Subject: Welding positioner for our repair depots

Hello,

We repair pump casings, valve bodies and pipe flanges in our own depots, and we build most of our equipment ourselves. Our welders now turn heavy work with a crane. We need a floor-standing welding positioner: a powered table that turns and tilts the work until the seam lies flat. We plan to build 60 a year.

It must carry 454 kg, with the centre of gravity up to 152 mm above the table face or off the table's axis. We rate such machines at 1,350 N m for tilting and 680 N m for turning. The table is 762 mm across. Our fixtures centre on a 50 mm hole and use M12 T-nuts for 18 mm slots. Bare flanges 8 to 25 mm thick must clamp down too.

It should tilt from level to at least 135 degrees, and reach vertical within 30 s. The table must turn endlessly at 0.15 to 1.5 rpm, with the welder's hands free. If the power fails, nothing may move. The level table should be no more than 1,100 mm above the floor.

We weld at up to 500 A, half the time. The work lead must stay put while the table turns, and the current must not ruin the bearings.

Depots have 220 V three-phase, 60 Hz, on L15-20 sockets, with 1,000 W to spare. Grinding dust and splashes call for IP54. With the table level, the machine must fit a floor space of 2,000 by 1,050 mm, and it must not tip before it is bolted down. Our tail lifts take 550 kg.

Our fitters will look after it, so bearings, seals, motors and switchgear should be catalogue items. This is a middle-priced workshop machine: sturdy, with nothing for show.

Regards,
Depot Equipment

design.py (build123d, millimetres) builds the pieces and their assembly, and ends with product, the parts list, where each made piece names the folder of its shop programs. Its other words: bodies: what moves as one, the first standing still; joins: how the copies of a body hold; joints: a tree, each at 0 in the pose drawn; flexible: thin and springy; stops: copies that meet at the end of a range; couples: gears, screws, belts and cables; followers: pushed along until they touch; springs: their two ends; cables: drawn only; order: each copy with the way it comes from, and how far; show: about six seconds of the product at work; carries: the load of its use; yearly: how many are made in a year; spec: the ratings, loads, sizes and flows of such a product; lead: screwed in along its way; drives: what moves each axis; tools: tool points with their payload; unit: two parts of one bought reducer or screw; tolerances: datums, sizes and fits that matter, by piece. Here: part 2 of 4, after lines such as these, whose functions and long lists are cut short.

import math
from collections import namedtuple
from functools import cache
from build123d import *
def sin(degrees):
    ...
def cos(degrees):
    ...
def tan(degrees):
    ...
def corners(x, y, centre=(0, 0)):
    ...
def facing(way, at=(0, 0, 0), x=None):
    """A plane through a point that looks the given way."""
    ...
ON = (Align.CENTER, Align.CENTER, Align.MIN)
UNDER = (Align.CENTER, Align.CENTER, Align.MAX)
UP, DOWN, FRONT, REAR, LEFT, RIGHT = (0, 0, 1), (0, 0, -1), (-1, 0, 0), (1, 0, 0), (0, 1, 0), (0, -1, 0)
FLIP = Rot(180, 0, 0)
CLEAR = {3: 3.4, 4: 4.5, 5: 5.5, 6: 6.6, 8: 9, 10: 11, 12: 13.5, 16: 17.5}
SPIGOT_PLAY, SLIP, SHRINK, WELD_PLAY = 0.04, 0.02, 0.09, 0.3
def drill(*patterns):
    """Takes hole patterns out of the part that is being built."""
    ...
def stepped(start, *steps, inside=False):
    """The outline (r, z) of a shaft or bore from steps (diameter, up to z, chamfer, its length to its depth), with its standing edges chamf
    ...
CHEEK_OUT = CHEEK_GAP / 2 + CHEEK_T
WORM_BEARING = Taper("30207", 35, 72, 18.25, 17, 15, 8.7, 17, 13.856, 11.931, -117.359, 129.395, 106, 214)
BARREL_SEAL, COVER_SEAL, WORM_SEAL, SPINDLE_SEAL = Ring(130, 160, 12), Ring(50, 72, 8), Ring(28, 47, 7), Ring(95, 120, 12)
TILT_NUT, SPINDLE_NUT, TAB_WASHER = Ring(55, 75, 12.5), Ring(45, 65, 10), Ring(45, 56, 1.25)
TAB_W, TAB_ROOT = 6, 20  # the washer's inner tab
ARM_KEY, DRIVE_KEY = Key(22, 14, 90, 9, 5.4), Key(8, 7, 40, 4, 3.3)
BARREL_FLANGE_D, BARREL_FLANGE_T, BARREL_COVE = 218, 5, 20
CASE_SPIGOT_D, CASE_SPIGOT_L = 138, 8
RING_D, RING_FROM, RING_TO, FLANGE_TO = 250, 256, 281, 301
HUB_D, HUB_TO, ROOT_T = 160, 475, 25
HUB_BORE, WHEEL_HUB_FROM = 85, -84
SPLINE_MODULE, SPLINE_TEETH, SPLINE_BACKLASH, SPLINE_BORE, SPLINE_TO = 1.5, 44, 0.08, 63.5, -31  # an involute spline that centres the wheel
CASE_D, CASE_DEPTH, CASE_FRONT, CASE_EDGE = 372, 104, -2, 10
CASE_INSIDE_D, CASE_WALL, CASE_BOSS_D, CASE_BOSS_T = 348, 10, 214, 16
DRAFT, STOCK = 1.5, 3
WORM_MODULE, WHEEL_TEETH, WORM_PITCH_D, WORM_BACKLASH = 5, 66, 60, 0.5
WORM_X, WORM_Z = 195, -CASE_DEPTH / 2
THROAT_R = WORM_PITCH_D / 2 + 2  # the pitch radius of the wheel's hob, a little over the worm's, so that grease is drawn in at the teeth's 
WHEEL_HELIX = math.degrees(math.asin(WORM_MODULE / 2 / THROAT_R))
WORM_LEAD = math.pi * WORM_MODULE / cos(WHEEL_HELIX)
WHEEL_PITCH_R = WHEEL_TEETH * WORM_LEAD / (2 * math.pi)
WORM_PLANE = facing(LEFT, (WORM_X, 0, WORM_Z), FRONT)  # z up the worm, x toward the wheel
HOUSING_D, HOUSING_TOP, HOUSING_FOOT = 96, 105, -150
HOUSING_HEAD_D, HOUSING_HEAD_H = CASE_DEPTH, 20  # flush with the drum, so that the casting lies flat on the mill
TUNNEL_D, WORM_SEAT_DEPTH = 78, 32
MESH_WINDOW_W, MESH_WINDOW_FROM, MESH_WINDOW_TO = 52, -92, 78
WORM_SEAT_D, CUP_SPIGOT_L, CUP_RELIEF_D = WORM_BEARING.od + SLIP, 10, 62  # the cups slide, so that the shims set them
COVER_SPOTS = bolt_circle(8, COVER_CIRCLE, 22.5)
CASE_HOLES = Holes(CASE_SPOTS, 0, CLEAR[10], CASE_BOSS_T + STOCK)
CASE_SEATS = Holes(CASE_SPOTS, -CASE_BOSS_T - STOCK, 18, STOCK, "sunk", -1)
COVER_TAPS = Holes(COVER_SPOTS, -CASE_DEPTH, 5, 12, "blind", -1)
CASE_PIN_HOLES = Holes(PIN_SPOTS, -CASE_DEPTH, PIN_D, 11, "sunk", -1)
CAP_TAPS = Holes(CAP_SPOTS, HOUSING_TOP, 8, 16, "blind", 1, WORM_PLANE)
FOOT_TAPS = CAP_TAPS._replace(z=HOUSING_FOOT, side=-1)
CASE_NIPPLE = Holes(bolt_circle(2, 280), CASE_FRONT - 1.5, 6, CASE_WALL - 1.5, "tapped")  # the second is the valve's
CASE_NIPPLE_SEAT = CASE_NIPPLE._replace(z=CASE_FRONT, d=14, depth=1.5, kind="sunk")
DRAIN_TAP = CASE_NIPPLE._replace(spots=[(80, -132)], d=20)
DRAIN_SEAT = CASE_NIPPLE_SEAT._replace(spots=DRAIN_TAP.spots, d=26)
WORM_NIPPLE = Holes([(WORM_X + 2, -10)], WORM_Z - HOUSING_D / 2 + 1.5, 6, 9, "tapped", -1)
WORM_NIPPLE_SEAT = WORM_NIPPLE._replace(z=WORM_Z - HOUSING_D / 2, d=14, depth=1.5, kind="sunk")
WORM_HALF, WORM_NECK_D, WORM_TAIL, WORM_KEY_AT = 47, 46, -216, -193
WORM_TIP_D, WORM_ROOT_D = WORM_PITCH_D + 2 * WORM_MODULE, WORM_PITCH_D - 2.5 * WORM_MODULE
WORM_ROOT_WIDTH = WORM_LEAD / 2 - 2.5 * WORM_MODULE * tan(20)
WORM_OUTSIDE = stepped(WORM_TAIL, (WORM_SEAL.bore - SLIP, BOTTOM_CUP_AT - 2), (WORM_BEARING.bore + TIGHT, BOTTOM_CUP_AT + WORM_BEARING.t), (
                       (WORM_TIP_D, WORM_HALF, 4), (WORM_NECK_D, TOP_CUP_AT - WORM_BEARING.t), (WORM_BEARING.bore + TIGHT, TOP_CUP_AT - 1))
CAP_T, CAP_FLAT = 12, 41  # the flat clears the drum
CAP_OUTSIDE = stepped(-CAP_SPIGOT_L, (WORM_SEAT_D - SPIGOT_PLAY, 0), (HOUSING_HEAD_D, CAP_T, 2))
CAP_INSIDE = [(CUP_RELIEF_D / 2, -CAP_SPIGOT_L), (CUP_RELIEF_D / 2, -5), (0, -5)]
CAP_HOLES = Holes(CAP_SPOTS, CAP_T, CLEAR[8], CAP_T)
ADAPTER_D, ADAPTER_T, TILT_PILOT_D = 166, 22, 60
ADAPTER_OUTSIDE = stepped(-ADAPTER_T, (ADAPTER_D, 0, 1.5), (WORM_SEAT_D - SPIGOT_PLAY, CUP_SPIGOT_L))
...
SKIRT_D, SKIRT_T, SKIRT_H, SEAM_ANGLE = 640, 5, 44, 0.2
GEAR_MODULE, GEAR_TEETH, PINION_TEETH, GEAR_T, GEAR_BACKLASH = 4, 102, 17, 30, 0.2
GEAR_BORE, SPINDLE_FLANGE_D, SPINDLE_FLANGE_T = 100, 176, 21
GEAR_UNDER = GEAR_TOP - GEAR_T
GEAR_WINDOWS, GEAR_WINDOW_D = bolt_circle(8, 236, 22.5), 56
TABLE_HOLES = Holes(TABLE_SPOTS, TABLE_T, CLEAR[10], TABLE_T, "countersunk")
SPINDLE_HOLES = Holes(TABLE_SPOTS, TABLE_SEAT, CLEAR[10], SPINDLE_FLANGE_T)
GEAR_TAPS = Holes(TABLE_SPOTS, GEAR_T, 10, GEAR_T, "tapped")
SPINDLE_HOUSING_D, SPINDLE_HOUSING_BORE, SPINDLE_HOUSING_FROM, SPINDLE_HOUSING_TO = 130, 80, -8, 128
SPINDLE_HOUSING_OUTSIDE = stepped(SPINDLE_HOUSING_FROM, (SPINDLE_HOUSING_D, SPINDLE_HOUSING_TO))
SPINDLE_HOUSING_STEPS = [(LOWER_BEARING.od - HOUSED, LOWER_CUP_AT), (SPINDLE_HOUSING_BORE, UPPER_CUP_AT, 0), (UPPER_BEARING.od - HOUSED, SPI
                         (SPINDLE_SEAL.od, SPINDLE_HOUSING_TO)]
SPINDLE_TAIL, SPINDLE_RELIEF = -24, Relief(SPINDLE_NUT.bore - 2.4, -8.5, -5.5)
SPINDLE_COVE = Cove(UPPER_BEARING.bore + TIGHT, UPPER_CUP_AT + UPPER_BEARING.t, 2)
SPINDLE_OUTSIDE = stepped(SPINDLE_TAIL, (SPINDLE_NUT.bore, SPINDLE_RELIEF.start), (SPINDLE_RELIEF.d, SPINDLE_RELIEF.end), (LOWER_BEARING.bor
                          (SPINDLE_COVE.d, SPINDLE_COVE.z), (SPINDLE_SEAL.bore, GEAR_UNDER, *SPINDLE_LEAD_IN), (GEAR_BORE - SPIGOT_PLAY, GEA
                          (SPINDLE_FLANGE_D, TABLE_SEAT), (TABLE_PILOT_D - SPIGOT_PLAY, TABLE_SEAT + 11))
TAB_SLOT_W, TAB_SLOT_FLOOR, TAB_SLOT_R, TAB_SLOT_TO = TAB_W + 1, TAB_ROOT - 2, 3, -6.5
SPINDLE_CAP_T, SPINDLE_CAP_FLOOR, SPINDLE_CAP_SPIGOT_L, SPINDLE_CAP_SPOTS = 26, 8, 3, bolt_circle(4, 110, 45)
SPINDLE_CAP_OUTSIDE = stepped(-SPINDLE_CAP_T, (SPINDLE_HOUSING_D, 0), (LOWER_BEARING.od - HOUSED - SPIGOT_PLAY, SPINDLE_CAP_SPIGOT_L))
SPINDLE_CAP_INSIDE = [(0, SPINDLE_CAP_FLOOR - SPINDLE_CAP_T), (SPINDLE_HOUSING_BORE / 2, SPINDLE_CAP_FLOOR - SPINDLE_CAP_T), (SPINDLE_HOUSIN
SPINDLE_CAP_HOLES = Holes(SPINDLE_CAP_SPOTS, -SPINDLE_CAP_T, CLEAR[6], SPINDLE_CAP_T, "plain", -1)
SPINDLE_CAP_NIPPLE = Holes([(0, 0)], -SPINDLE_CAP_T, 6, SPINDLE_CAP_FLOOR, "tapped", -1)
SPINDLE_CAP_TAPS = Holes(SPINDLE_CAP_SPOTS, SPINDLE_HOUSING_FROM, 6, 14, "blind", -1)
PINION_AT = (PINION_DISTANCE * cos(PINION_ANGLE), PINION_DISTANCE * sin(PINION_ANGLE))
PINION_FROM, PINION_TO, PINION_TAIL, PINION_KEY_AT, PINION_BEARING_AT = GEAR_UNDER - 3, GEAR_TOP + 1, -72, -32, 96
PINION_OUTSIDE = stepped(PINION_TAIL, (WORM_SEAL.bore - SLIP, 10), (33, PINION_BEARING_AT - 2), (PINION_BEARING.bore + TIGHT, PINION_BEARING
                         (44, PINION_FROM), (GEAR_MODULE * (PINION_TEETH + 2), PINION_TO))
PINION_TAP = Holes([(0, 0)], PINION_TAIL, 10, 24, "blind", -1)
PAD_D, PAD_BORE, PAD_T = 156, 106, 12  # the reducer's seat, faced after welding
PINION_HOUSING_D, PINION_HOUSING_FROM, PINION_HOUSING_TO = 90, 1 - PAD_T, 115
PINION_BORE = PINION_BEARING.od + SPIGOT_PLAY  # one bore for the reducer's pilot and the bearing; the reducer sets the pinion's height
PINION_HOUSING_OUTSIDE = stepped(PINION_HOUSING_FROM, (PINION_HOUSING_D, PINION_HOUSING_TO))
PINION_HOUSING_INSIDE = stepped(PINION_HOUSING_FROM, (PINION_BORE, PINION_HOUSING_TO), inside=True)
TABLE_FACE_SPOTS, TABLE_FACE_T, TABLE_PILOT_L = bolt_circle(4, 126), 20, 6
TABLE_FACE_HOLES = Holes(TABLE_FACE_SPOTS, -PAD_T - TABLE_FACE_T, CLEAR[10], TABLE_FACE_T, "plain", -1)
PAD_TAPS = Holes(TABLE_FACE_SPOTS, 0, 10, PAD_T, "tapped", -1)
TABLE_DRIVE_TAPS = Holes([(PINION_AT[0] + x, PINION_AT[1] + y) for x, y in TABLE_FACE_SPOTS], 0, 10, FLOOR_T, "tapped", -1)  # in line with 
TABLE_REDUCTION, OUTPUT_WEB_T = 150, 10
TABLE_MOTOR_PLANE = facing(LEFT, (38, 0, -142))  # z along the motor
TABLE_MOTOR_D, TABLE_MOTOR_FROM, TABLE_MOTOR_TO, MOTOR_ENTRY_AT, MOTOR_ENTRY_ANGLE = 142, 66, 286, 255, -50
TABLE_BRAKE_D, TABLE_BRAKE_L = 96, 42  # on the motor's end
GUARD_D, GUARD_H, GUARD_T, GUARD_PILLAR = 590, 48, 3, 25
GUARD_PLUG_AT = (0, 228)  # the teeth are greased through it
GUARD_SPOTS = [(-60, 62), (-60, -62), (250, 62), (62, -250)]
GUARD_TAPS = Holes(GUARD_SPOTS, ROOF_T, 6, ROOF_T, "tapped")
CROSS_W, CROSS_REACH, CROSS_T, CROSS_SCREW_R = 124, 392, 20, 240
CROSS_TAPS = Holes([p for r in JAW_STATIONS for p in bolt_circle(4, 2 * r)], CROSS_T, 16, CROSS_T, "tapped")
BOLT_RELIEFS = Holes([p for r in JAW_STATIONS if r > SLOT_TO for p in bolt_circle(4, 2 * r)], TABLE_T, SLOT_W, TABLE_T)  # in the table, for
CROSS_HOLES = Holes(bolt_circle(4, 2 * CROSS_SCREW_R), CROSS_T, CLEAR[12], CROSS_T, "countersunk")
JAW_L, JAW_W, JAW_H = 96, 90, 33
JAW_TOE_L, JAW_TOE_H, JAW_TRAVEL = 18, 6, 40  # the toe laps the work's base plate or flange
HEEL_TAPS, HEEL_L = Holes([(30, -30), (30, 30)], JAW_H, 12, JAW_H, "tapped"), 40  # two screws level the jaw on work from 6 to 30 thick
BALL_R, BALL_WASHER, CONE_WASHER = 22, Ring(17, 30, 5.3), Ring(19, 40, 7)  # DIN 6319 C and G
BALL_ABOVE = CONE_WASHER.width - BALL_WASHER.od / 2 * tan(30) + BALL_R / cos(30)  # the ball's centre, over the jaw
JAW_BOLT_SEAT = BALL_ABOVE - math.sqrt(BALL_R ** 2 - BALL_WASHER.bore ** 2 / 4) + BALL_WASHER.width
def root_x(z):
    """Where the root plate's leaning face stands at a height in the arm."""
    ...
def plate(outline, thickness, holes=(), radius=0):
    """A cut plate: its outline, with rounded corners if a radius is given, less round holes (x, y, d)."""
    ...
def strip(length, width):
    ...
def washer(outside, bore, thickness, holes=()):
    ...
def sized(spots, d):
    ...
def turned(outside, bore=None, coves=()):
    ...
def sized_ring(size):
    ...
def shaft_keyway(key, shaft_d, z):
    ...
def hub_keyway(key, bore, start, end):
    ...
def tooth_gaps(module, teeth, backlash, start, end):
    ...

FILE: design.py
@cache
def case_casting():
    """The outside of the gear case as cast, with its machining stock. It parts on the worm's plane."""
    r, lean = CASE_D / 2, tan(DRAFT)
    rear, front = -CASE_DEPTH - STOCK, (r - (CASE_FRONT - WORM_Z) * lean, CASE_FRONT)
    top, foot = HOUSING_TOP + STOCK, HOUSING_FOOT - STOCK
    with BuildPart() as casting:
        with BuildSketch(Plane.XZ) as drum:
            Polygon((0, rear), (r + (rear - WORM_Z) * lean, rear), (r, WORM_Z), front, (BARREL_FLANGE_D / 2 + 3, CASE_FRONT),
                    (BARREL_FLANGE_D / 2, STOCK), (0, STOCK), align=None)
            fillet(drum.vertices().sort_by_distance((*front, 0))[0], CASE_EDGE)
            fillet(drum.vertices().sort_by_distance((BARREL_FLANGE_D / 2 + 3, CASE_FRONT, 0))[0], 4)
        revolve(axis=Axis.Z)
        with BuildSketch(Plane(WORM_PLANE.origin, x_dir=(1, 0, 0), z_dir=UP)):  # worm housing, with a collar at each end
            low, high, collar = HOUSING_FOOT + HOUSING_HEAD_H, HOUSING_TOP - HOUSING_HEAD_H, HOUSING_HEAD_D / 2
            Polygon((0, foot - 1), (collar, foot + 1), (collar, low), (HOUSING_D / 2, low + 8), (HOUSING_D / 2, high - 8), (collar, high), (collar, top - 1), (0, top + 1), align=None)
        revolve(axis=Axis(WORM_PLANE.origin, LEFT))
    return casting.part


@cache
def case_core(prints=0):
    """The room inside the gear case as cast; prints lengthens it beyond each opening."""
    rough, wall = WORM_BEARING.od - 2 * STOCK, CASE_FRONT - CASE_WALL
    top, foot = HOUSING_TOP - WORM_SEAT_DEPTH, HOUSING_FOOT + WORM_SEAT_DEPTH
    rear, front, ends = -CASE_DEPTH - STOCK - prints, STOCK + prints, 2 * STOCK + prints
    with BuildPart() as core:
        with BuildSketch(Plane.XZ) as drum:
            Polygon((0, rear), (CASE_INSIDE_D / 2, rear), (CASE_INSIDE_D / 2, wall), (CASE_BOSS_D / 2 + 10, wall), (CASE_BOSS_D / 2, -CASE_BOSS_T - STOCK + 1),
                    (CASE_SPIGOT_D / 2 - STOCK, -CASE_BOSS_T - STOCK + 1), (CASE_SPIGOT_D / 2 - STOCK, front), (0, front), align=None)
            fillet(drum.vertices().sort_by_distance((CASE_INSIDE_D / 2, wall, 0))[0], 5)
        revolve(axis=Axis.Z)
        with BuildSketch(Plane(WORM_PLANE.origin, x_dir=(1, 0, 0), z_dir=UP)):
            Polygon((0, HOUSING_FOOT - ends), (rough / 2, HOUSING_FOOT - ends), (rough / 2, foot), (TUNNEL_D / 2, foot + 6), (TUNNEL_D / 2, top - 6),
                    (rough / 2, top), (rough / 2, HOUSING_TOP + ends), (0, HOUSING_TOP + ends), align=None)
        revolve(axis=Axis(WORM_PLANE.origin, LEFT))
        with Locations(WORM_PLANE.offset(MESH_WINDOW_FROM)):  # where the wheel meets the worm
            Box(TUNNEL_D, MESH_WINDOW_W, MESH_WINDOW_TO - MESH_WINDOW_FROM, align=(Align.MIN, Align.CENTER, Align.MIN))
    return core.part


def make_gear_case():
    with BuildPart() as case:
        add(case_casting())
        add(case_core(1), mode=Mode.SUBTRACT)
        Cylinder(BARREL_FLANGE_D / 2 + 10, 2 * STOCK, align=ON, mode=Mode.SUBTRACT)  # pad for the barrel
        Cylinder(CASE_SPIGOT_D / 2, 2 * CASE_BOSS_T, align=UNDER, mode=Mode.SUBTRACT)
        with Locations((0, 0, -CASE_DEPTH)):
            Cylinder(CASE_D / 2 + 2, 2 * STOCK, align=UNDER, mode=Mode.SUBTRACT)  # face for the cover
        for end, reach in ((WORM_PLANE.offset(HOUSING_TOP).location, CAP_FLAT + 1), (WORM_PLANE.offset(HOUSING_FOOT).location * FLIP, HOUSING_HEAD_D / 2 + 2)):
            with Locations(end * Pos(reach, 0, 0)):  # faces and bearing seats of the worm housing
                Box(ADAPTER_D, ADAPTER_D, 4 * STOCK, align=(Align.MAX, Align.CENTER, Align.MIN), mode=Mode.SUBTRACT)
            with Locations(end):
                Cylinder(WORM_SEAT_D / 2, WORM_SEAT_DEPTH + 4, align=UNDER, mode=Mode.SUBTRACT)
        drill(CASE_HOLES, CASE_SEATS, COVER_TAPS, CASE_PIN_HOLES, CAP_TAPS, FOOT_TAPS)
        drill(CASE_NIPPLE_SEAT, CASE_NIPPLE, DRAIN_SEAT, DRAIN_TAP, WORM_NIPPLE_SEAT, WORM_NIPPLE)
    return case.part


def make_case_gasket():
    return washer(CASE_D - 2, CASE_INSIDE_D - 8, CASE_GASKET_T, sized(COVER_SPOTS + COVER_PIN_HOLES.spots, CLEAR[5]))


def make_case_cover():
    with BuildPart() as cover:
        Cylinder(CASE_D / 2, COVER_T, align=UNDER)
        Cylinder(COVER_LIP_D / 2, COVER_T, align=UNDER, mode=Mode.SUBTRACT)
        with Locations((0, 0, -COVER_T)):
            Cylinder(COVER_SEAL.od / 2, COVER_SEAL.width, align=ON, mode=Mode.SUBTRACT)
        drill(COVER_HOLES, COVER_PIN_HOLES, COVER_PILLAR_TAPS, COVER_MOUNT_TAPS)
    return cover.part


def make_worm():
    depth = (WORM_TIP_D - WORM_ROOT_D) / 2 + 1
    turns = math.ceil(WORM_HALF / WORM_LEAD) + 1
    with BuildPart() as groove:
        with BuildLine():
            path = Helix(WORM_LEAD, WORM_LEAD, WORM_PITCH_D / 2)
        with BuildSketch(Plane.XZ):
            Polygon(*((WORM_ROOT_D / 2 + rise, side * (WORM_ROOT_WIDTH / 2 + rise * tan(20))) for rise, side in ((0, -1), (depth, -1), (depth, 1), (0, 1))), align=None)
        sweep(path=path, is_frenet=True)
    with BuildPart() as worm:
        add(turned(WORM_OUTSIDE))
        for k in range(-turns, turns):
            add(Pos(0, 0, k * WORM_LEAD) * groove.part, mode=Mode.SUBTRACT)
        add(shaft_keyway(DRIVE_KEY, WORM_SEAL.bore, WORM_KEY_AT), mode=Mode.SUBTRACT)
    return worm.part


def involute(module, teeth, backlash, shift=0, helix=0):
    """The section of a 20 degree gear, with a tooth on +x. The shift is a length."""
    pitch = module * teeth / 2 / cos(helix)
    base, root, tip = pitch * cos(20), pitch + shift - 1.25 * module, pitch + shift + module

    def half_tooth(r):
        roll = math.acos(base / max(r, base))
        return 90 / teeth + math.degrees((2 * shift * tan(20) - backlash) / (2 * pitch) + tan(20) - math.radians(20) - math.tan(roll) + roll)

    def at(r, angle):
        return Vector(r * cos(angle), r * sin(angle))

    low, step = max(base, root), 360 / teeth
    radii = [low + (tip - low) * f for f in (0, 0.1, 0.3, 0.6, 1)]
    flanks = [[at(r, half_tooth(r)) for r in radii], [at(r, step - half_tooth(r)) for r in radii]]
    feet = [at(root, half_tooth(root)), at(root, step - half_tooth(root))]
    mouth = Edge.make_line(flanks[0][-1], flanks[1][-1])
    gap = Face(Wire([mouth, *(Edge.make_spline(flank) for flank in flanks), Edge.make_three_point_arc(feet[0], at(root, step / 2), feet[1]),
                     *(Edge.make_line(foot, flank[0]) for foot, flank in zip(feet, flanks) if root < base)]))
    gap = gap.fillet_2d((0.3 + 2.5 / teeth) * module, [corner for corner in gap.vertices() if Vector(corner).length < root + 0.01])
    land = Edge.make_three_point_arc(at(tip, -half_tooth(tip)), at(tip, 0), flanks[0][-1])
    period = [land, *gap.edges().sort_by_distance(mouth.center())[1:]]
    return Face(Wire([edge.rotate(Axis.Z, k * step) for k in range(teeth) for edge in period]))


def throat(z):
    """The shift of the wheel's teeth at a distance from its middle: they wrap round the worm."""
    return WORM_X - WORM_PITCH_D / 2 - WHEEL_PITCH_R + THROAT_R - math.sqrt(THROAT_R ** 2 - z ** 2)


def make_wheel_rim():
    twist = math.degrees(tan(WHEEL_HELIX) / WHEEL_PITCH_R)
    levels = [RIM_W * k / 4 for k in range(-2, 3)]
    with BuildPart() as rim:
        loft([Pos(0, 0, z) * Rot(0, 0, twist * z) * involute(WORM_MODULE, WHEEL_TEETH, WORM_BACKLASH, throat(z), WHEEL_HELIX) for z in levels])
        Cylinder(RIM_D / 2, RIM_W, mode=Mode.INTERSECT)
        Cylinder(RIM_BORE / 2, RIM_W, mode=Mode.SUBTRACT)
        drill(RIM_TAPS)
    return rim.part


def make_wheel_hub():
    with BuildPart() as hub:
        add(turned(WHEEL_HUB_OUTSIDE, WHEEL_HUB_INSIDE))
        with BuildSketch():
            add(involute(SPLINE_MODULE, SPLINE_TEETH, 0))
        extrude(amount=WHEEL_HUB_L, dir=UP, mode=Mode.SUBTRACT)
        drill(WEB_HOLES, WEB_WINDOWS)
    return hub.part


def make_worm_cap():
    with BuildPart() as cap:
        add(turned(CAP_OUTSIDE, [*CAP_INSIDE, (0, CAP_T)]))
        split(bisect_by=Plane.YZ.offset(CAP_FLAT), keep=Keep.BOTTOM)
        drill(CAP_HOLES)
    return cap.part


def make_drive_adapter():
    with BuildPart() as adapter:
        add(turned(ADAPTER_OUTSIDE, ADAPTER_INSIDE))
        drill(ADAPTER_HOLES, ADAPTER_SEATS, TILT_FACE_HOLES)
    return adapter.part


def cam_outline():
    crest = CAM_R + CAM_LIFT
    with BuildSketch() as outline:
        Circle(CAM_R)
        Polygon((0, 0), *((r * cos(a), r * sin(a)) for r, a in ((CAM_R, -6), (crest, -1), (crest, 1), (CAM_R, 6))), align=None)
        fillet(outline.vertices().filter_by(lambda v: v.X > 0 and abs(v.Y) > 2), 6)
    return outline.sketch


def make_limit_cam():
    with BuildPart() as cam:
        extrude(cam_outline(), amount=CAM_T)
        Cylinder(CAM_BORE / 2, CAM_T, align=ON, mode=Mode.SUBTRACT)
        drill(CAM_TAP)
    return cam.part


def make_switch_mount():
    with BuildPart() as mount:
        add(plate(MOUNT_OUTLINE, MOUNT_T, radius=3))
        with BuildSketch():
            with Locations(*MOUNT_SLOTS):
                SlotCenterToCenter(MOUNT_TRAVEL, CLEAR[4], rotation=90)
        extrude(amount=MOUNT_T, mode=Mode.SUBTRACT)
        drill(MOUNT_TAPS)
    return mount.part


def make_shoe_holder():
    with BuildPart() as holder:
        with Locations((CHEEK_OUT, HOLDER_TOP, HOLDER_FROM)):
            Box(HOLDER_W, HOLDER_TOP - HOLDER_BOTTOM, HOLDER_TO - HOLDER_FROM, align=(Align.MIN, Align.MAX, Align.MIN))
            Box(*HOLDER_REBATE, HOLDER_TO - HOLDER_FROM, align=(Align.MIN, Align.MAX, Align.MIN), mode=Mode.SUBTRACT)
        drill(HOLDER_BORE, HOLDER_SPRING_BORE, HOLDER_STEM_HOLE, HOLDER_HOLES, HOLDER_SEATS, WORK_STUD_TAP)
    return holder.part


def shoe_outside(shoe):
    head = [(shoe.head_d, 0, 0.5)] if shoe.head_l else []
    return stepped(-shoe.length, (STEM_D, -shoe.body), (SHOE_BORE - SHOE_PLAY, -shoe.head_l, 0.3), *head)


def make_return_shoe():
    return turned(shoe_outside(RING_SHOE))


def make_table_shoe():
    return turned(shoe_outside(GEAR_SHOE))


def make_shoe_spring():
    return washer(SPRING_D, SPRING_D - 2 * SPRING_WIRE, SPRING_FITTED)


# ================================================================ Arm
def make_arm_hub():
    with BuildPart() as hub:
        add(turned(HUB_OUTSIDE, HUB_INSIDE))
        add(hub_keyway(ARM_KEY, HUB_BORE, 0, HUB_L), mode=Mode.SUBTRACT)
        drill(HUB_PIN_HOLES)
    return hub.part


def make_arm_flange():
    with BuildPart() as flange:
        add(turned(FLANGE_OUTSIDE, FLANGE_INSIDE))
        drill(FLANGE_HOLES, FLANGE_POST_HOLE)
    return flange.part


def make_return_ring():
    with BuildPart() as ring:
        add(turned(RING_OUTSIDE, RING_INSIDE))
        drill(RING_TAPS)
    return ring.part


def make_ring_insulator():
    return washer(RING_D, RING_BORE, INSULATOR_T, sized(RING_SPOTS, CLEAR[10]) + sized(RING_POST_SPOT, RING_POST_D + 1))


def make_ring_post():
    return turned(RING_POST_OUTSIDE, RING_POST_INSIDE)


def make_root_plate():
    with BuildPart() as root:
        with BuildSketch():
            Circle(ARM_HALF)
            Rectangle(2 * ARM_HALF, ROOT_BELOW, align=(Align.CENTER, Align.MAX))
            with Locations((0, ROOT_CABLE_Y)):
                Circle(ROOT_CABLE_D / 2, mode=Mode.SUBTRACT)  # for the motor's cable
        extrude(amount=ROOT_T)
        drill(ROOT_PIN_HOLES)
    return root.part


def arm_plate(z, thickness, *holes):
    rake_end = BRACKET_TO + (-ARM_HALF - BRACKET_Y) / tan(BRACKET_RAKE)
    outline = [(NOSE_X, ARM_HALF), (NOSE_X, -ARM_HALF), (BRACKET_FROM, BRACKET_Y), (BRACKET_TO, BRACKET_Y), (rake_end, -ARM_HALF), (root_x(z), -ARM_HALF), (root_x(z), ARM_HALF)]
    return plate(outline, thickness, [(0, 0, SPINDLE_HOUSING_D + WELD_PLAY), (*PINION_AT, PINION_HOUSING_D + WELD_PLAY), *holes])


def make_arm_floor():
    with BuildPart() as floor:
        add(arm_plate(0, FLOOR_T, (*HAND_HOLE_AT, HAND_HOLE_D)))
        drill(HATCH_TAPS, CLIP_TAPS, TABLE_DRIVE_TAPS)
    return floor.part


def make_arm_hatch():
    return washer(HATCH_D, GLAND_HOLE, HATCH_T, sized(HATCH_SPOTS, CLEAR[6]))


def make_reducer_pad():
    with BuildPart() as pad:
        add(washer(PAD_D, PAD_BORE, PAD_T))
        drill(PAD_TAPS)
    return pad.part


def make_arm_roof():
    with BuildPart() as roof:
        add(arm_plate(ARM_H - ROOF_T, ROOF_T, (EYE_X, 0, CLEAR[12])))
        drill(GUARD_TAPS)
    return roof.part


def make_eye_pad():
    with BuildPart() as pad:
        add(plate(corners(EYE_PAD_W / 2, EYE_PAD_W / 2), EYE_PAD_T, radius=4))
        drill(EYE_TAP)
    return pad.part


def make_long_web():
    return plate([(0, 0), (root_x(FLOOR_T) - NOSE_X, 0), (root_x(FLOOR_T + WEB_H) - NOSE_X, WEB_H), (0, WEB_H)], RIB_T)


def make_short_web():
    return plate(strip(CROSS_WEB_X - NOSE_X, WEB_H), RIB_T)


def make_cross_web():
    return plate(strip(WEB_Y - RIB_T - CROSS_WEB_END, WEB_H), RIB_T)


def make_raking_web():
    low, high = ((root_x(FLOOR_T + z) - RAKE_WEB_AT[0]) / cos(BRACKET_RAKE) for z in (0, WEB_H))
    return plate([(0, 0), (low, 0), (high, WEB_H), (0, WEB_H)], RIB_T)


def make_bracket_rib():
    return plate(strip(BRACKET_RIB_L, WEB_H), RIB_T)

def make_nose_plate():
    half = [(NOSE_TAB_W / 2, -NOSE_TAB_H), (NOSE_TAB_W / 2 + 10, 0), (ARM_HALF, 0), (ARM_HALF, ARM_H)]
    with BuildPart() as nose:
        add(plate(half + [(-x, y) for x, y in half[::-1]], RIB_T))
        drill(LEAD_HOLE)
    return nose.part


def make_shelf():
    root = NOSE_X - RIB_T - TABLE_SHOE_X
    with BuildPart() as shelf:
        add(plate([(root, -SHELF_W / 2), (root, SHELF_W / 2), (root - SHELF_L, SHELF_TIP_W / 2), (root - SHELF_L, -SHELF_TIP_W / 2)], SHELF_T, [(0, 0, GUIDE_D + 0.5)]))
        drill(SHELF_TAPS)
    return shelf.part


def make_guide_rib():
    return plate(strip(GUIDE_RIB_L, GUIDE_RIB_H), RIB_T)


GUIDE_OUTSIDE = stepped(SHELF_Z - GUIDE_FLANGE_T, (GUIDE_FLANGE_D, SHELF_Z), (GUIDE_D, GUIDE_TO))
GUIDE_INSIDE = stepped(SHELF_Z - GUIDE_FLANGE_T, (STEM_HOLE, GEAR_UNDER - GEAR_SHOE.body - SPRING_FITTED, 0), (SHOE_BORE, GUIDE_TO, 0), inside=True)


def make_shoe_guide():
    with BuildPart() as guide:
        add(turned(GUIDE_OUTSIDE, GUIDE_INSIDE))
        drill(GUIDE_HOLES)
    return guide.part


def make_spindle_housing():
    with BuildPart() as housing:
        add(turned(SPINDLE_HOUSING_OUTSIDE, stepped(SPINDLE_HOUSING_FROM, *SPINDLE_HOUSING_STEPS, inside=True)))
        drill(SPINDLE_CAP_TAPS)
    return housing.part


def make_pinion_housing():
    return turned(PINION_HOUSING_OUTSIDE, PINION_HOUSING_INSIDE)


# ================================================================ Table
def tab_slot():
    with BuildSketch() as slot:
        with Locations((TAB_SLOT_FLOOR, 0)):
            RectangleRounded(20, TAB_SLOT_W, TAB_SLOT_R, align=(Align.MIN, Align.CENTER))
    return slot.sketch


def make_spindle():
    with BuildPart() as spindle:
        add(turned(SPINDLE_OUTSIDE, coves=[SPINDLE_COVE]))
        extrude(Pos(0, 0, SPINDLE_TAIL) * tab_slot(), amount=TAB_SLOT_TO - SPINDLE_TAIL, mode=Mode.SUBTRACT)
        drill(SPINDLE_HOLES)
    return spindle.part


def make_spindle_cap():
    with BuildPart() as cap:
        add(turned(SPINDLE_CAP_OUTSIDE, [(0, -SPINDLE_CAP_T), *SPINDLE_CAP_INSIDE]))
        drill(SPINDLE_CAP_HOLES, SPINDLE_CAP_NIPPLE)
    return cap.part


def make_table_gear():
    with BuildPart() as gear:
        with BuildSketch():
            add(involute(GEAR_MODULE, GEAR_TEETH, GEAR_BACKLASH))
            Circle(GEAR_BORE / 2, mode=Mode.SUBTRACT)
            with Locations(*GEAR_WINDOWS):
                Circle(GEAR_WINDOW_D / 2, mode=Mode.SUBTRACT)
        extrude(amount=GEAR_T, dir=UP)
        chamfer(gear.edges().filter_by(GeomType.CIRCLE).filter_by(lambda e: abs(e.radius - GEAR_BORE / 2) < 0.01).sort_by(Axis.Z)[-1], 1)
        drill(GEAR_TAPS)
    return gear.part


def make_pinion():
    with BuildPart() as pinion:
        add(turned(PINION_OUTSIDE))
        add(tooth_gaps(GEAR_MODULE, PINION_TEETH, GEAR_BACKLASH, PINION_FROM, PINION_TO), mode=Mode.SUBTRACT)
        add(shaft_keyway(DRIVE_KEY, WORM_SEAL.bore, PINION_KEY_AT), mode=Mode.SUBTRACT)
        drill(PINION_TAP)
    return pinion.part


def table_face(pilot):
    with BuildSketch() as face:
        Circle(TABLE_D / 2)
        Circle(pilot / 2, mode=Mode.SUBTRACT)
        with PolarLocations((SLOT_FROM + SLOT_TO) / 2, 4):
            SlotCenterToCenter(SLOT_TO - SLOT_FROM, SLOT_W, mode=Mode.SUBTRACT)
        with PolarLocations(SLOT_FROM, 4):
            Circle(SLOT_EYE_D / 2, mode=Mode.SUBTRACT)
    return face.sketch


def make_table():
    with BuildPart() as table:
        extrude(table_face(TABLE_PILOT_D), amount=TABLE_T)
        Cylinder(SEAT_RECESS_D / 2, SEAT_RECESS, align=ON, mode=Mode.SUBTRACT)
        drill(TABLE_HOLES, BOLT_RELIEFS)
    return table.part


def make_slot_trough():
    with BuildPart() as trough:
        Box(TROUGH_L, TROUGH_W, TROUGH_H, align=UNDER)
        with BuildSketch():
            RectangleRounded(TROUGH_L - 2 * TROUGH_WALL, TROUGH_W - 2 * TROUGH_WALL, TROUGH_R)
        extrude(amount=TROUGH_FLOOR - TROUGH_H, mode=Mode.SUBTRACT)
    return trough.part


def rolled_ring(d, thickness, height):
    with BuildPart() as ring:
        with BuildSketch(Plane.XZ):
            with Locations((d / 2, 0)):
                Rectangle(thickness, height, align=(Align.MAX, Align.MIN))
        revolve(axis=Axis.Z, revolution_arc=360 - SEAM_ANGLE)
    return ring.part


def make_skirt():
    return rolled_ring(SKIRT_D, SKIRT_T, SKIRT_H)


def make_guard_floor():
    holes = [(*PINION_AT, GEAR_MODULE * (PINION_TEETH + 2) + 3), (TABLE_SHOE_X, 0, GEAR_SHOE.head_d + 10), (*GUARD_PLUG_AT, HOLE_PLUG_HOLE)]
    return washer(GUARD_D + 4, SPINDLE_HOUSING_D + 2, GUARD_T, holes + sized(GUARD_SPOTS, CLEAR[6]))


def make_guard_rim():
    return rolled_ring(GUARD_D, SHEET, GUARD_H)


def make_work_cross():
    with BuildPart() as cross:
        with BuildSketch() as arms:
            Rectangle(2 * CROSS_REACH, CROSS_W)
            Rectangle(CROSS_W, 2 * CROSS_REACH)
            fillet(arms.vertices(), 6)
        extrude(amount=CROSS_T)
        drill(CROSS_TAPS, CROSS_HOLES)
    return cross.part


def make_jaw():
    with BuildPart() as jaw:
        with BuildSketch():
            RectangleRounded(JAW_L, JAW_W, 6)
            SlotCenterToCenter(JAW_TRAVEL, CLEAR[16], mode=Mode.SUBTRACT)
        extrude(amount=JAW_H)
        with Locations((-JAW_L / 2, 0, 0)):
            Box(2 * JAW_TOE_L, JAW_W, JAW_TOE_H, align=ON, mode=Mode.SUBTRACT)
        drill(HEEL_TAPS)
    return jaw.part


# ================================================================ Boxes
WALLS = {"+x": facing(REAR), "-x": facing(FRONT), "+y": facing(LEFT), "-y": facing(RIGHT)}
CORNER_GAP, CORNER_RELIEF = 0.5, 0.8
Tray = namedtuple("Tray", "w h deep holes")


def lid_for(box, spots, *more):
    return Tray(box.w + 2 * (SHEET + LID_PLAY), box.h + 2 * (SHEET + LID_PLAY), LID_RIM, {"back": [(x, -y, d) for x, y, d in (*sized(spots, CLEAR[6]), *more)]})


CONTROL_BOX = Tray(BOX_W, BOX_H, BOX_LID_Z - FOAM_SQUEEZED, BOX_HOLES)
SIDE_BOX = Tray(SIDE_W, SIDE_H, SIDE_LID_Z - FOAM_SQUEEZED, SIDE_HOLES)
CONTROL_LID, SIDE_LID = lid_for(CONTROL_BOX, PILLAR_SPOTS, (*RESET_AT, OPERATOR_HOLE)), lid_for(SIDE_BOX, SIDE_LID_SPOTS)


def on_wall(box, wall, along, z):
    """A place on the outside of a tray's wall, with z outward."""
    out = WALLS[wall].z_dir
    at = (out.X * box.w / 2, along, z) if out.X else (along, out.Y * box.h / 2, z)
    return Pos(at) * WALLS[wall].location


def tray(box):
    """A tray folded from one blank. The walls at +x and -x lap the other two at the corners, which are then welded shut."""
    bend = BEND_R + SHEET
    with BuildPart() as folded:
        for plane, across, along in ((Plane.XZ, box.w, box.h), (Plane.YZ, box.h, box.w)):
            with BuildSketch(plane):
                RectangleRounded(across, 2 * box.deep, bend, align=(Align.CENTER, Align.MIN))
                with Locations((0, SHEET)):
                    RectangleRounded(across - 2 * SHEET, 2 * box.deep, BEND_R, align=(Align.CENTER, Align.MIN), mode=Mode.SUBTRACT)
                Rectangle(across, box.deep, align=(Align.CENTER, Align.MIN), mode=Mode.INTERSECT)
            extrude(amount=along / 2 - bend, both=True)
        with BuildSketch(Plane.XY.offset(bend + CORNER_RELIEF)):
            with GridLocations(box.w - SHEET, 0, 2, 1):
                Rectangle(SHEET, box.h)
            with GridLocations(0, box.h - SHEET, 1, 2):
                Rectangle(box.w - 2 * (SHEET + CORNER_GAP), SHEET)
        extrude(amount=box.deep - bend - CORNER_RELIEF)
        for wall, holes in box.holes.items():
            for a, b, d in holes:
                with Locations((a, b) if wall == "back" else on_wall(box, wall, a, b)):
                    Cylinder(d / 2, 4 * SHEET, mode=Mode.SUBTRACT)
    return folded.part


def lid_gasket(box):
    with BuildPart() as gasket:
        with BuildSketch():
            RectangleRounded(box.w + 4, box.h + 4, 1)
            RectangleRounded(box.w - 2 * FOAM_W, box.h - 2 * FOAM_W, 4, mode=Mode.SUBTRACT)
        extrude(amount=FOAM_T)
    return gasket.part


def make_control_box():
    return tray(CONTROL_BOX)


def make_box_gasket():
    with BuildPart() as gasket:
        with BuildSketch():
            RectangleRounded(BOX_W - 16, BOX_H - 24, 10)
            RectangleRounded(BOX_W - 36, BOX_H - 76, 10, mode=Mode.SUBTRACT)
            with Locations(*PILLAR_SPOTS):
                Circle(LIMITER_D / 2 + 0.25, mode=Mode.SUBTRACT)
        extrude(amount=GASKET_FREE)
    return gasket.part


def make_station_gasket():
    holes = [(y, STATION_FIXING_Z, LIMITER_D + 0.5) for y in STATION_SCREWS]
    return plate(corners(STATION_H / 2, STATION_D / 2), GASKET_FREE, [*holes, (0, STATION_FIXING_Z, GLAND_HOLE)])


def make_control_lid():
    return tray(CONTROL_LID)


def make_control_lid_gasket():
    return lid_gasket(CONTROL_BOX)


def make_side_box():
    return tray(SIDE_BOX)


def make_side_lid():
    return tray(SIDE_LID)


def make_side_lid_gasket():
    return lid_gasket(SIDE_BOX)


def make_control_panel():
    with BuildPart() as panel:
        add(plate(corners(PANEL_W / 2, PANEL_H / 2), PANEL_T, [(0, 0, GLAND_HOLE), *sized(PILLAR_SPOTS, CLEAR[6])], 6))
        with BuildSketch():
            with Locations(PANEL_WINDOW[:2]):
                RectangleRounded(*PANEL_WINDOW[2:], 6)
        extrude(amount=PANEL_T, mode=Mode.SUBTRACT)
        drill(PANEL_TAPS, PANEL_EARTH_TAP)
    return panel.part


def make_side_panel():
    with BuildPart() as panel:
        add(plate(corners(SIDE_PANEL_W / 2, SIDE_PANEL_H / 2), PANEL_T, sized(SIDE_SPOTS + SIDE_LID_SPOTS, CLEAR[6]), 6))
        drill(SIDE_PANEL_TAPS)
    return panel.part


def make_switch_plate():
    return plate(corners(SWITCH_PLATE_L / 2, SWITCH_PLATE_W / 2), SWITCH_PLATE_T, [(x, 0, OPERATOR_HOLE) for x in OPERATORS], 5)


# ================================================================ Bought: fasteners
HEX = {3: (5.5, 2, 2.4), 4: (7, 2.8, 3.2), 6: (10, 4, 5.2), 8: (13, 5.3, 6.8), 10: (16, 6.4, 8.4), 12: (18, 7.5, 10.8), 16: (24, 10, 14.8)}  # across flats, head, nut
CAP_HEAD = {3: (5.5, 2.5), 5: (8.5, 4), 6: (10, 5), 8: (13, 6), 10: (16, 8)}  # head, socket
BUTTON_HEAD = {4: (7.6, 2.2, 2.5), 6: (10.5, 3.3, 4)}  # head, height, socket
WASHER = {6: (LIMITER_D, 6.4, GASKET_T), 8: (16, 8.4, 1.6), 10: (20, 10.5, 2), 12: (24, 13, 2.5)}


def hexagon(flats, height):
    with BuildPart() as prism:
        Cylinder(0.578 * flats, height, align=ON)
        chamfer(prism.edges().sort_by(Axis.Z)[-1], 0.07 * flats)
        with BuildSketch():
            RegularPolygon(flats / 2, 6, major_radius=False)
        extrude(amount=height, mode=Mode.INTERSECT)
    return prism.part


def socket(flats, top, depth):
    with BuildPart() as room:
        with BuildSketch(Plane.XY.offset(top)):
            RegularPolygon(flats / 2, 6, major_radius=False)
        extrude(amount=-depth)
    return room.part


@cache
def cap_screw(d, length):
    head, flats = CAP_HEAD[d]
    with BuildPart() as screw:
        Cylinder(head / 2, d, align=ON)
        chamfer(screw.edges().sort_by(Axis.Z)[-1], d / 10)
        Cylinder(d / 2, length, align=UNDER)
        add(socket(flats, d, 0.55 * d), mode=Mode.SUBTRACT)
    return screw.part


@cache
def button_screw(d, length):
    head, high, flats = BUTTON_HEAD[d]
    with BuildPart() as screw:
        Cylinder(head / 2, high, align=ON)
        fillet(screw.edges().sort_by(Axis.Z)[-1], 0.8 * high)
        Cylinder(d / 2, length, align=UNDER)
        add(socket(flats, high, 0.6 * high), mode=Mode.SUBTRACT)
    return screw.part


@cache
def flat_screw(d, length):
    with BuildPart() as screw:
        Cone(d / 2, 1.12 * d, 0.62 * d, align=UNDER)
        Cylinder(d / 2, length, align=UNDER)
        add(socket(d - 4, 0, 0.36 * d), mode=Mode.SUBTRACT)
    return screw.part


@cache
def hex_bolt(d, length):
    with BuildPart() as bolt:
        add(hexagon(*HEX[d][:2]))
        Cylinder(d / 2, length, align=UNDER)
    return bolt.part


@cache
def nut(d, height=None):
    with BuildPart() as piece:
        add(hexagon(HEX[d][0], height or HEX[d][2]))
        Cylinder(d / 2, HEX[d][2], align=ON, mode=Mode.SUBTRACT)
    return piece.part


def set_screw(d, length):
    with BuildPart() as screw:
        Cylinder(d / 2, length, align=UNDER)
        chamfer(screw.edges().sort_by(Axis.Z)[0], 0.6)
        add(socket(d / 2, 0, 0.6 * d), mode=Mode.SUBTRACT)
    return screw.part


@cache
def pillar(d, length, stud=0):
    """Without a stud, it is tapped at both ends."""
    with BuildPart() as post:
        add(hexagon(HEX[d][0], length))
        if stud:
            Cylinder(d / 2, stud, align=UNDER)
        else:
            Cylinder(d / 2, 2 * d, align=ON, mode=Mode.SUBTRACT)
        with Locations((0, 0, length)):
            Cylinder(d / 2, 2 * d, align=UNDER, mode=Mode.SUBTRACT)
    return post.part


def weld_stud():
    with BuildPart() as stud:
        Cylinder(2.75, STUD_FLANGE_T, align=ON)
        Cylinder(1.77, STUD_NECK, align=ON)
        with Locations((0, 0, STUD_NECK)):
            Cylinder(2, STUD_L - STUD_NECK, align=ON)
        chamfer(stud.edges().sort_by(Axis.Z)[-1], 0.4)
    return stud.part


def spring_pin(d, length):
    with BuildPart() as pin:
        Cylinder(d / 2, length, align=UNDER)
        chamfer(pin.edges().filter_by(GeomType.CIRCLE), 0.1 * d)
        Cylinder(0.3 * d, length, align=UNDER, mode=Mode.SUBTRACT)
        with Locations((0, -d / 2, 0)):
            Box(0.5, d, length, align=UNDER, mode=Mode.SUBTRACT)
    return pin.part


@cache
def parallel_key(key):
    with BuildPart() as piece:
        with BuildSketch():
            SlotOverall(key.length, key.b)
        extrude(amount=key.h)
    return piece.part


def locknut(size):
    with BuildPart() as piece:
        add(turned(stepped(0, (size.od, size.width, 2)), stepped(0, (size.bore, size.width, 0), inside=True)))
        with PolarLocations(size.od / 2, 4):
            Box(6, 7, size.width, align=ON, mode=Mode.SUBTRACT)
    return piece.part


def tab_washer():
    with BuildPart() as piece:
        with BuildSketch():
            Circle(TAB_WASHER.od / 2)
            with PolarLocations(TAB_WASHER.od / 2 + 2, 13):
                Rectangle(9, TAB_W)
            Circle(TAB_WASHER.bore / 2, mode=Mode.SUBTRACT)
            with Locations((TAB_ROOT, 0)):
                Rectangle(4, TAB_W, align=(Align.MIN, Align.CENTER))
        extrude(amount=TAB_WASHER.width)
    return piece.part


def cone_washer():
    with BuildPart() as seat:
        add(sized_ring(CONE_WASHER))
        with Locations((0, 0, CONE_WASHER.width)):
            Cone(0, BALL_WASHER.od / 2, BALL_WASHER.od / 2 * tan(30), align=UNDER, mode=Mode.SUBTRACT)
    return seat.part


def ball_washer():
    with BuildPart() as ball:
        add(washer(BALL_WASHER.od, BALL_WASHER.bore, JAW_BOLT_SEAT))
        with Locations((0, 0, BALL_ABOVE)):
            Sphere(BALL_R, mode=Mode.INTERSECT)
    return ball.part


def insulating_bush(length):
    return turned(stepped(-length, (BUSH_HOLE - 0.2, 0, 0.3), (BUSH_D, BUSH_T, 0.3)), stepped(-length, (10.2, BUSH_T, 0), inside=True))


def cable_bush(size):
    return turned(stepped(0, (size.od, size.width, 0.5)), stepped(0, (size.bore, size.width, 1.5), inside=True))


def screw_plug():
    with BuildPart() as plug:
        add(turned(stepped(-14, (20, 0), (25, 4, 0.5))))
        add(socket(10, 4, 7.5), mode=Mode.SUBTRACT)
    return plug.part


def relief_valve():
    with BuildPart() as valve:
        add(turned(stepped(-5.5, (6, 0, 0.6), (7, 9))))
        add(hexagon(9, 4))
    return valve.part


HOLE_PLUG_HOLE = 30  # hole in the panel
HOLE_PLUG_HEAD = 35  # head diameter
HOLE_PLUG_TALL = 1.5  # head height above the panel
HOLE_PLUG_CROWN = 0.3  # how much of that is domed
HOLE_PLUG_DEEP = 10.1  # depth behind the panel's front
HOLE_PLUG_PANEL_MIN = 0.8  # thinnest panel
HOLE_PLUG_PANEL_MAX = 3.2  # thickest panel
HOLE_PLUG_WALL = 1.35  # finger thickness
HOLE_PLUG_FINGERS = 6  # fingers


def make_hole_plug_plug():
    ball = (HOLE_PLUG_HEAD ** 2 / 4 + HOLE_PLUG_CROWN ** 2) / (2 * HOLE_PLUG_CROWN)
    shank, barb = HOLE_PLUG_HOLE / 2 - 0.05, HOLE_PLUG_HOLE / 2 + 0.2 + HOLE_PLUG_HOLE * 0.01
    with BuildPart() as plug:
        with Locations((0, 0, HOLE_PLUG_TALL / 2)):
            Cylinder(HOLE_PLUG_HEAD / 2, HOLE_PLUG_TALL)
        with Locations((0, 0, HOLE_PLUG_TALL - ball)):
            Sphere(ball, mode=Mode.INTERSECT)  # the head's crown
        with Locations((0, 0, -HOLE_PLUG_DEEP / 2)):
            Cylinder(shank - 0.5, HOLE_PLUG_DEEP)
        with Locations((0, 0, -HOLE_PLUG_PANEL_MIN / 4)):
            Cylinder(shank, HOLE_PLUG_PANEL_MIN / 2)
        with Locations((0, 0, -(HOLE_PLUG_PANEL_MIN / 2 + HOLE_PLUG_PANEL_MAX + 0.6) / 2)):
            Cone(barb, shank, HOLE_PLUG_PANEL_MAX + 0.6 - HOLE_PLUG_PANEL_MIN / 2)  # long ramp: wedges behind thin and thick panels
        with Locations((0, 0, -(HOLE_PLUG_PANEL_MAX + 0.6 + HOLE_PLUG_DEEP) / 2)):
            Cone(shank - 0.5, barb, HOLE_PLUG_DEEP - HOLE_PLUG_PANEL_MAX - 0.6)
        with Locations((0, 0, -HOLE_PLUG_DEEP / 2)):
            Cylinder(shank - HOLE_PLUG_WALL, HOLE_PLUG_DEEP, mode=Mode.SUBTRACT)
        with Locations((0, 0, -HOLE_PLUG_DEEP / 2 - 0.4)):
            with PolarLocations(HOLE_PLUG_HOLE / 2, HOLE_PLUG_FINGERS):
                Box(HOLE_PLUG_HOLE * 0.5, 0.8 + HOLE_PLUG_HOLE * 0.06, HOLE_PLUG_DEEP - 0.8, mode=Mode.SUBTRACT)  # slots between the fingers
    return plug.part


def cable_clip():
    with BuildPart() as clip:
        with BuildSketch(Plane.YZ):
            with Locations((7, 0)):
                Rectangle(CLIP_REACH + 7, CLIP_T, align=(Align.MAX, Align.MIN))
            with Locations((-CLIP_REACH, CLIP_R)):
                Circle(CLIP_R)
                Circle(ARM_LEAD_D / 2, mode=Mode.SUBTRACT)
        extrude(amount=7.5, both=True)
        Cylinder(CLEAR[6] / 2, CLIP_T, align=ON, mode=Mode.SUBTRACT)
    return clip.part


def slot_nut():
    with BuildPart() as piece:
        Box(28, 28, 10, align=UNDER)
        Box(28, SLOT_W - 0.3, 10, align=ON)
        Cylinder(6, 20, mode=Mode.SUBTRACT)
    return piece.part


def eye_bolt():
    with BuildPart() as bolt:
        Cylinder(6, 20.5, align=UNDER)
        Cylinder(15, 4.5, align=ON)
        with Locations((0, 0, 4.5)):
            Cone(14.7, 3.4, 5.5, align=ON)
        with Locations(Location((0, 0, 26), (90, 0, 0))):
            Torus(21, 6)
    return bolt.part


def grease_nipple():
    with BuildPart() as nipple:
        add(turned([(3, -5.5), (3, 3), (2.45, 4.4), (2.45, 5.8), (3.25, 6.8), (3.25, 7.9), (1.6, 10.5)]))
        add(hexagon(7, 3))
    return nipple.part


# ================================================================ Bought: bearings and seals
@cache
def taper_cup(size):
    with BuildPart() as ring:
        Cylinder(size.od / 2, size.cw, align=ON)
        fillet(ring.edges().sort_by(Axis.Z)[0], 1.5)
        Cone(0.04 - size.apex * tan(size.angle), 0.04 + (size.cw - size.apex) * tan(size.angle), size.cw, align=ON, mode=Mode.SUBTRACT)
    return ring.part


@cache
def taper_cone(size):
    half, long = size.angle - size.lean, 0.68 * size.b
    low, high = size.t - 0.87 * size.b, size.t - 0.19 * size.b
    r_low, r_high = ((z - size.apex) * tan(size.lean - half) + 0.05 for z in (low, high))
    cage, flare, rib = (size.bore + size.od) / 4 + 0.2 * size.roller, 0.41 * size.b * tan(size.lean), 0.12 * size.roller
    with BuildPart() as ring:
        with Locations((0, 0, (low + high) / 2)):
            Cone(cage - flare, cage + flare, 0.82 * size.b)
            Cone(cage - flare - rib, cage + flare - rib, 0.82 * size.b, mode=Mode.SUBTRACT)
        with Locations(*(Rot(0, 0, 360 * k / size.count) * Pos(0, 0, size.apex) * Rot(0, size.lean, 0) * Pos(0, 0, size.s) for k in range(size.count))):
            Cone((size.s - long / 2) * tan(half), (size.s + long / 2) * tan(half), long)
        with BuildSketch(Plane.XZ):
            Polygon((size.bore / 2, size.t - size.b), (r_low + rib, size.t - size.b), (r_low + rib, low), (r_low, low), (r_high, high),
                    (r_high + 3 * rib, high), (r_high + 3 * rib, size.t), (size.bore / 2 + 2, size.t), (size.bore / 2, size.t - 2), align=None)
        revolve(axis=Axis.Z)
    return ring.part


def ball_bearing_ring(size, outer):
    race = 0.65 * size.bore + 0.35 * size.od
    bore, od = (race + 0.1, size.od) if outer else (size.bore, race)
    return turned(stepped(0, (od, size.width)), stepped(0, (bore, size.width), inside=True))


def lip_seal(size):
    """Its air side lies on z = 0."""
    r, h, w = size.bore / 2, (size.od - size.bore) / 2, size.width
    shell = [(0.93, 0), (1, 0.1), (1, 0.9), (0.93, 1), (0.76, 1), (0.72, 0.95), (0.72, 0.28)]
    lip = [(0.3, 0.28), (0.25, 0.42), (0.3, 0.56), (0.36, 0.8), (0.3, 0.95), (0.23, 0.95), (0, 0.72), (0.205, 0.28), (0.22, 0)]
    with BuildPart() as seal:
        with BuildSketch(Plane.XZ):
            Polygon(*((r + a * h, b * w) for a, b in shell), *((r + a * w, b * w) for a, b in lip), align=None)
        revolve(axis=Axis.Z)
    return seal.part


# ================================================================ Bought: gearmotors
OUTPUT_D, ROTOR_SHAFT_D, RUNNING = 48, 20, 0.1
TILT_OUTPUT_TO, CARRIER_D, CARRIER_T = -80, 90, 12


def tilt_reducer():
    with BuildPart() as case:
        with BuildSketch(Plane.XZ) as profile:
            Polygon((0, 3), (TILT_PILOT_D / 2 - 0.6, 3), (TILT_PILOT_D / 2 - 0.02, 2.4), (TILT_PILOT_D / 2 - 0.02, 0), (TILT_FACE_D / 2, 0), (TILT_FACE_D / 2, -TILT_FACE_T),
                    (60, -TILT_FACE_T), (60, -22), (TILT_REDUCER_D / 2, -28), (TILT_REDUCER_D / 2, -96), (60, -104), (60, -114), (TILT_MOTOR_D / 2 - 4, -118), (TILT_MOTOR_D / 2 - 4, -TILT_REDUCER_L), (0, -TILT_REDUCER_L), align=None)
            fillet(profile.vertices().filter_by(lambda v: abs(v.X - TILT_REDUCER_D / 2) < 0.01), 9)
        revolve(axis=Axis.Z)
        with Locations((0, 0, TILT_OUTPUT_TO - RUNNING)):
            Cylinder(OUTPUT_D / 2 + RUNNING, TILT_REDUCER_L, align=ON, mode=Mode.SUBTRACT)
            Cylinder(CARRIER_D / 2 + RUNNING, CARRIER_T + 2 * RUNNING, align=ON, mode=Mode.SUBTRACT)
        Cylinder(ROTOR_SHAFT_D / 2 + RUNNING, TILT_REDUCER_L, align=UNDER, mode=Mode.SUBTRACT)
        drill(TILT_FACE_TAPS)
    return case.part


def tilt_output():
    with BuildPart() as sleeve:
        add(turned(stepped(TILT_OUTPUT_TO, (CARRIER_D, TILT_OUTPUT_TO + CARRIER_T), (OUTPUT_D, 2)), [(0, TILT_OUTPUT_TO), (0, -68), (WORM_SEAL.bore / 2, -68), (WORM_SEAL.bore / 2, 1), (WORM_SEAL.bore / 2 + 1, 2)]))
        add(hub_keyway(DRIVE_KEY, WORM_SEAL.bore, -68, 2), mode=Mode.SUBTRACT)
    return sleeve.part


def tilt_stator():
    with BuildPart() as motor:
        with Locations((0, 0, -TILT_REDUCER_L)):
            Cylinder(TILT_MOTOR_D / 2, -TILT_REDUCER_L - TILT_MOTOR_TO, align=UNDER)
        fillet(motor.edges().sort_by(Axis.Z)[-1], 12)
        with Locations((0, 0, TILT_MOTOR_TO)):  # cowl over fan and brake
            Cylinder(TILT_COWL_D / 2, TILT_MOTOR_TO - TILT_COWL_TO, align=UNDER)
        fillet(motor.edges().sort_by(Axis.Z)[0], 18)
        with Locations((0, 0, TILT_COWL_TO)):
            Cylinder(66, 3, align=ON, mode=Mode.SUBTRACT)
            with GridLocations(14, 0, 9, 1):
                Box(6, 140, 3, align=ON)
        with BuildSketch(facing(FRONT, (-70, 0, TILT_TERMINALS_AT))):  # terminal box and its cable entry
            RectangleRounded(80, 92, 8)
        extrude(amount=TILT_TERMINALS_OUT - 70)
        with BuildSketch(facing(FRONT, (6 - TILT_TERMINALS_OUT, 0, TILT_TERMINALS_AT))):  # the seam of its lid, and the lid's screws
            RectangleRounded(84, 96, 10)
            RectangleRounded(78, 90, 7, mode=Mode.SUBTRACT)
        extrude(amount=1, mode=Mode.SUBTRACT)
        with Locations(facing(FRONT, (-TILT_TERMINALS_OUT, 0, TILT_TERMINALS_AT))):
            with GridLocations(62, 74, 2, 2):
                Cylinder(4, 2.5, align=ON)
        with Locations(Location((0, 0, -290), (0, 0, 105))):  # rating plate
            Cylinder(TILT_MOTOR_D / 2 + 0.8, 76, arc_size=34, align=(None, None, Align.CENTER))
        with Locations(facing(RIGHT, (18 - TILT_TERMINALS_OUT, -40, TILT_TERMINALS_AT))):
            Cylinder(11, 14, align=ON)
            Cylinder(6, 28, mode=Mode.SUBTRACT)
        with Locations((0, 0, -TILT_REDUCER_L)):
            Cylinder(ROTOR_SHAFT_D / 2 + RUNNING, 262, align=UNDER, mode=Mode.SUBTRACT)
        with Locations((0, 0, -240)):
            Cylinder(42.4, 92, mode=Mode.SUBTRACT)
    return motor.part


def tilt_rotor():
    return turned(stepped(-390, (ROTOR_SHAFT_D, -285), (84, -195), (ROTOR_SHAFT_D, TILT_OUTPUT_TO - 0.5)))


def table_reducer():
    with BuildPart() as case:
        with BuildSketch(Plane.XY.offset(-96)):
            with Locations((16, 0)):
                RectangleRounded(132, 104, 22)
        extrude(amount=-94)
        fillet(case.edges().group_by(Axis.Z)[0], 14)
        add(turned(stepped(-100, (104, -PAD_T - TABLE_FACE_T), (148, -PAD_T), (PINION_BORE - SPIGOT_PLAY, TABLE_PILOT_L - PAD_T))))
        with Locations((-50, 8, -136)):  # rib, oil plug, and the cover of the worm's bearing
            Box(12, 8, 76)
        with Locations(facing(FRONT, (-50, 22, -112))):
            add(hexagon(13, 5))
        with Locations(TABLE_MOTOR_PLANE.offset(-52).location * FLIP):
            Cylinder(26, 4, align=ON)
            with PolarLocations(19, 4, 45):
                Cylinder(3.5, 7, align=ON)
        with Locations(TABLE_MOTOR_PLANE.offset(TABLE_MOTOR_FROM)):
            Cylinder(TABLE_MOTOR_D / 2 + 5, 16, align=UNDER)
            Cylinder(ROTOR_SHAFT_D / 2 + RUNNING, 104, align=UNDER, mode=Mode.SUBTRACT)
        with Locations((0, 0, -170 - RUNNING)):
            Cylinder(OUTPUT_D / 2 + RUNNING, 180, align=ON, mode=Mode.SUBTRACT)
        with Locations((0, 0, -142)):
            Cylinder(29, 26, mode=Mode.SUBTRACT)
        Cylinder(11, 200, align=UNDER, mode=Mode.SUBTRACT)  # way in to the shaft's screw
        drill(TABLE_FACE_HOLES)
    return case.part


def table_output():
    web, top = PINION_TAIL - OUTPUT_WEB_T, TABLE_PILOT_L - PAD_T - 1
    with BuildPart() as sleeve:
        add(turned(stepped(-170, (OUTPUT_D, -154), (54, -130), (OUTPUT_D, top)), stepped(-170, (20, web), (CLEAR[10], PINION_TAIL, 0), (WORM_SEAL.bore, top), inside=True)))
        add(hub_keyway(DRIVE_KEY, WORM_SEAL.bore, PINION_TAIL, top), mode=Mode.SUBTRACT)
    return sleeve.part

MOTOR_ENTRY = Pos(0, 0, MOTOR_ENTRY_AT) * Rot(0, 0, MOTOR_ENTRY_ANGLE) * facing(REAR, (TABLE_MOTOR_D / 2 + 6, 0, 0)).location
SOCKET_D, SOCKET_L = 12, 9
PLUG_OUTLET = facing(RIGHT, (0, -38, 24)).location


def table_stator():
    with BuildPart() as motor:
        add(turned(stepped(TABLE_MOTOR_FROM, (TABLE_MOTOR_D - 4, TABLE_MOTOR_TO - 50), (TABLE_MOTOR_D, TABLE_MOTOR_TO - 4, 4), (60, TABLE_MOTOR_TO, 2))))
        for way in (FRONT, REAR):  # brush caps
            with Locations(facing(way, (0, 0, TABLE_MOTOR_TO - 66))):
                Cylinder(12, TABLE_MOTOR_D / 2 + 3, align=ON)
        with Locations((0, 0, TABLE_MOTOR_TO - 4)):  # brake, and heads of the tie rods
            Cylinder(TABLE_BRAKE_D / 2, TABLE_BRAKE_L + 4, align=ON)
            with PolarLocations(54, 4, 45):
                Cylinder(5, 4, align=ON)
            with PolarLocations(47, 4):  # ribs of the end shield
                Box(38, 6, 3, align=ON)
        with Locations(facing(FRONT, (0, 0, 158))):  # head of a pole's screw
            Cylinder(5, TABLE_MOTOR_D / 2, align=ON)
        with Locations(MOTOR_ENTRY):
            Cylinder(10, 12, align=UNDER)
            Cylinder(SOCKET_D / 2, SOCKET_L, align=ON)
        Cylinder(ROTOR_SHAFT_D / 2 + RUNNING, TABLE_MOTOR_TO + TABLE_BRAKE_L - 14, align=ON, mode=Mode.SUBTRACT)
        with Locations((0, 0, 145)):
            Cylinder(38.5, 102, mode=Mode.SUBTRACT)
    return motor.part


def table_rotor():
    return turned(stepped(-36, (ROTOR_SHAFT_D, 95), (76, 195), (ROTOR_SHAFT_D, TABLE_MOTOR_TO + TABLE_BRAKE_L - 16)))


def motor_plug():
    with BuildPart() as plug:
        add(turned(stepped(0, (20, 13), (18, 34, 3))))
        Cylinder(SOCKET_D / 2, SOCKET_L + 1, align=ON, mode=Mode.SUBTRACT)
        with Locations(PLUG_OUTLET):
            Cylinder(8, 38, align=UNDER)
            Cylinder(4.2, 14, align=UNDER, mode=Mode.SUBTRACT)
    return plug.part


# ================================================================ Bought: welding leads
def palm(hole, reach=LEAD_LUG_L):
    """The flat of a lug, which reaches from its hole along x."""
    with BuildPart() as flat:
        with BuildSketch():
            with Locations((reach, 0)):
                RectangleRounded(reach + LEAD_LUG_W / 2, LEAD_LUG_W, 6, align=(Align.MAX, Align.CENTER))
            Circle(hole / 2, mode=Mode.SUBTRACT)
        extrude(amount=LEAD_LUG_T)
    return flat.part


LUG_MOUTHS = {"straight": facing(REAR, (48, 0, 10.5)).location, "upright": Pos(22, 0, 32)}


def cable_lug(kind):
    with BuildPart() as lug:
        add(palm(CLEAR[10], 30))
        with Locations(LUG_MOUTHS[kind]):
            Cylinder(10.5, 30, align=UNDER)
            Cylinder(ARM_LEAD_D / 2, 22, align=UNDER, mode=Mode.SUBTRACT)
    return lug.part
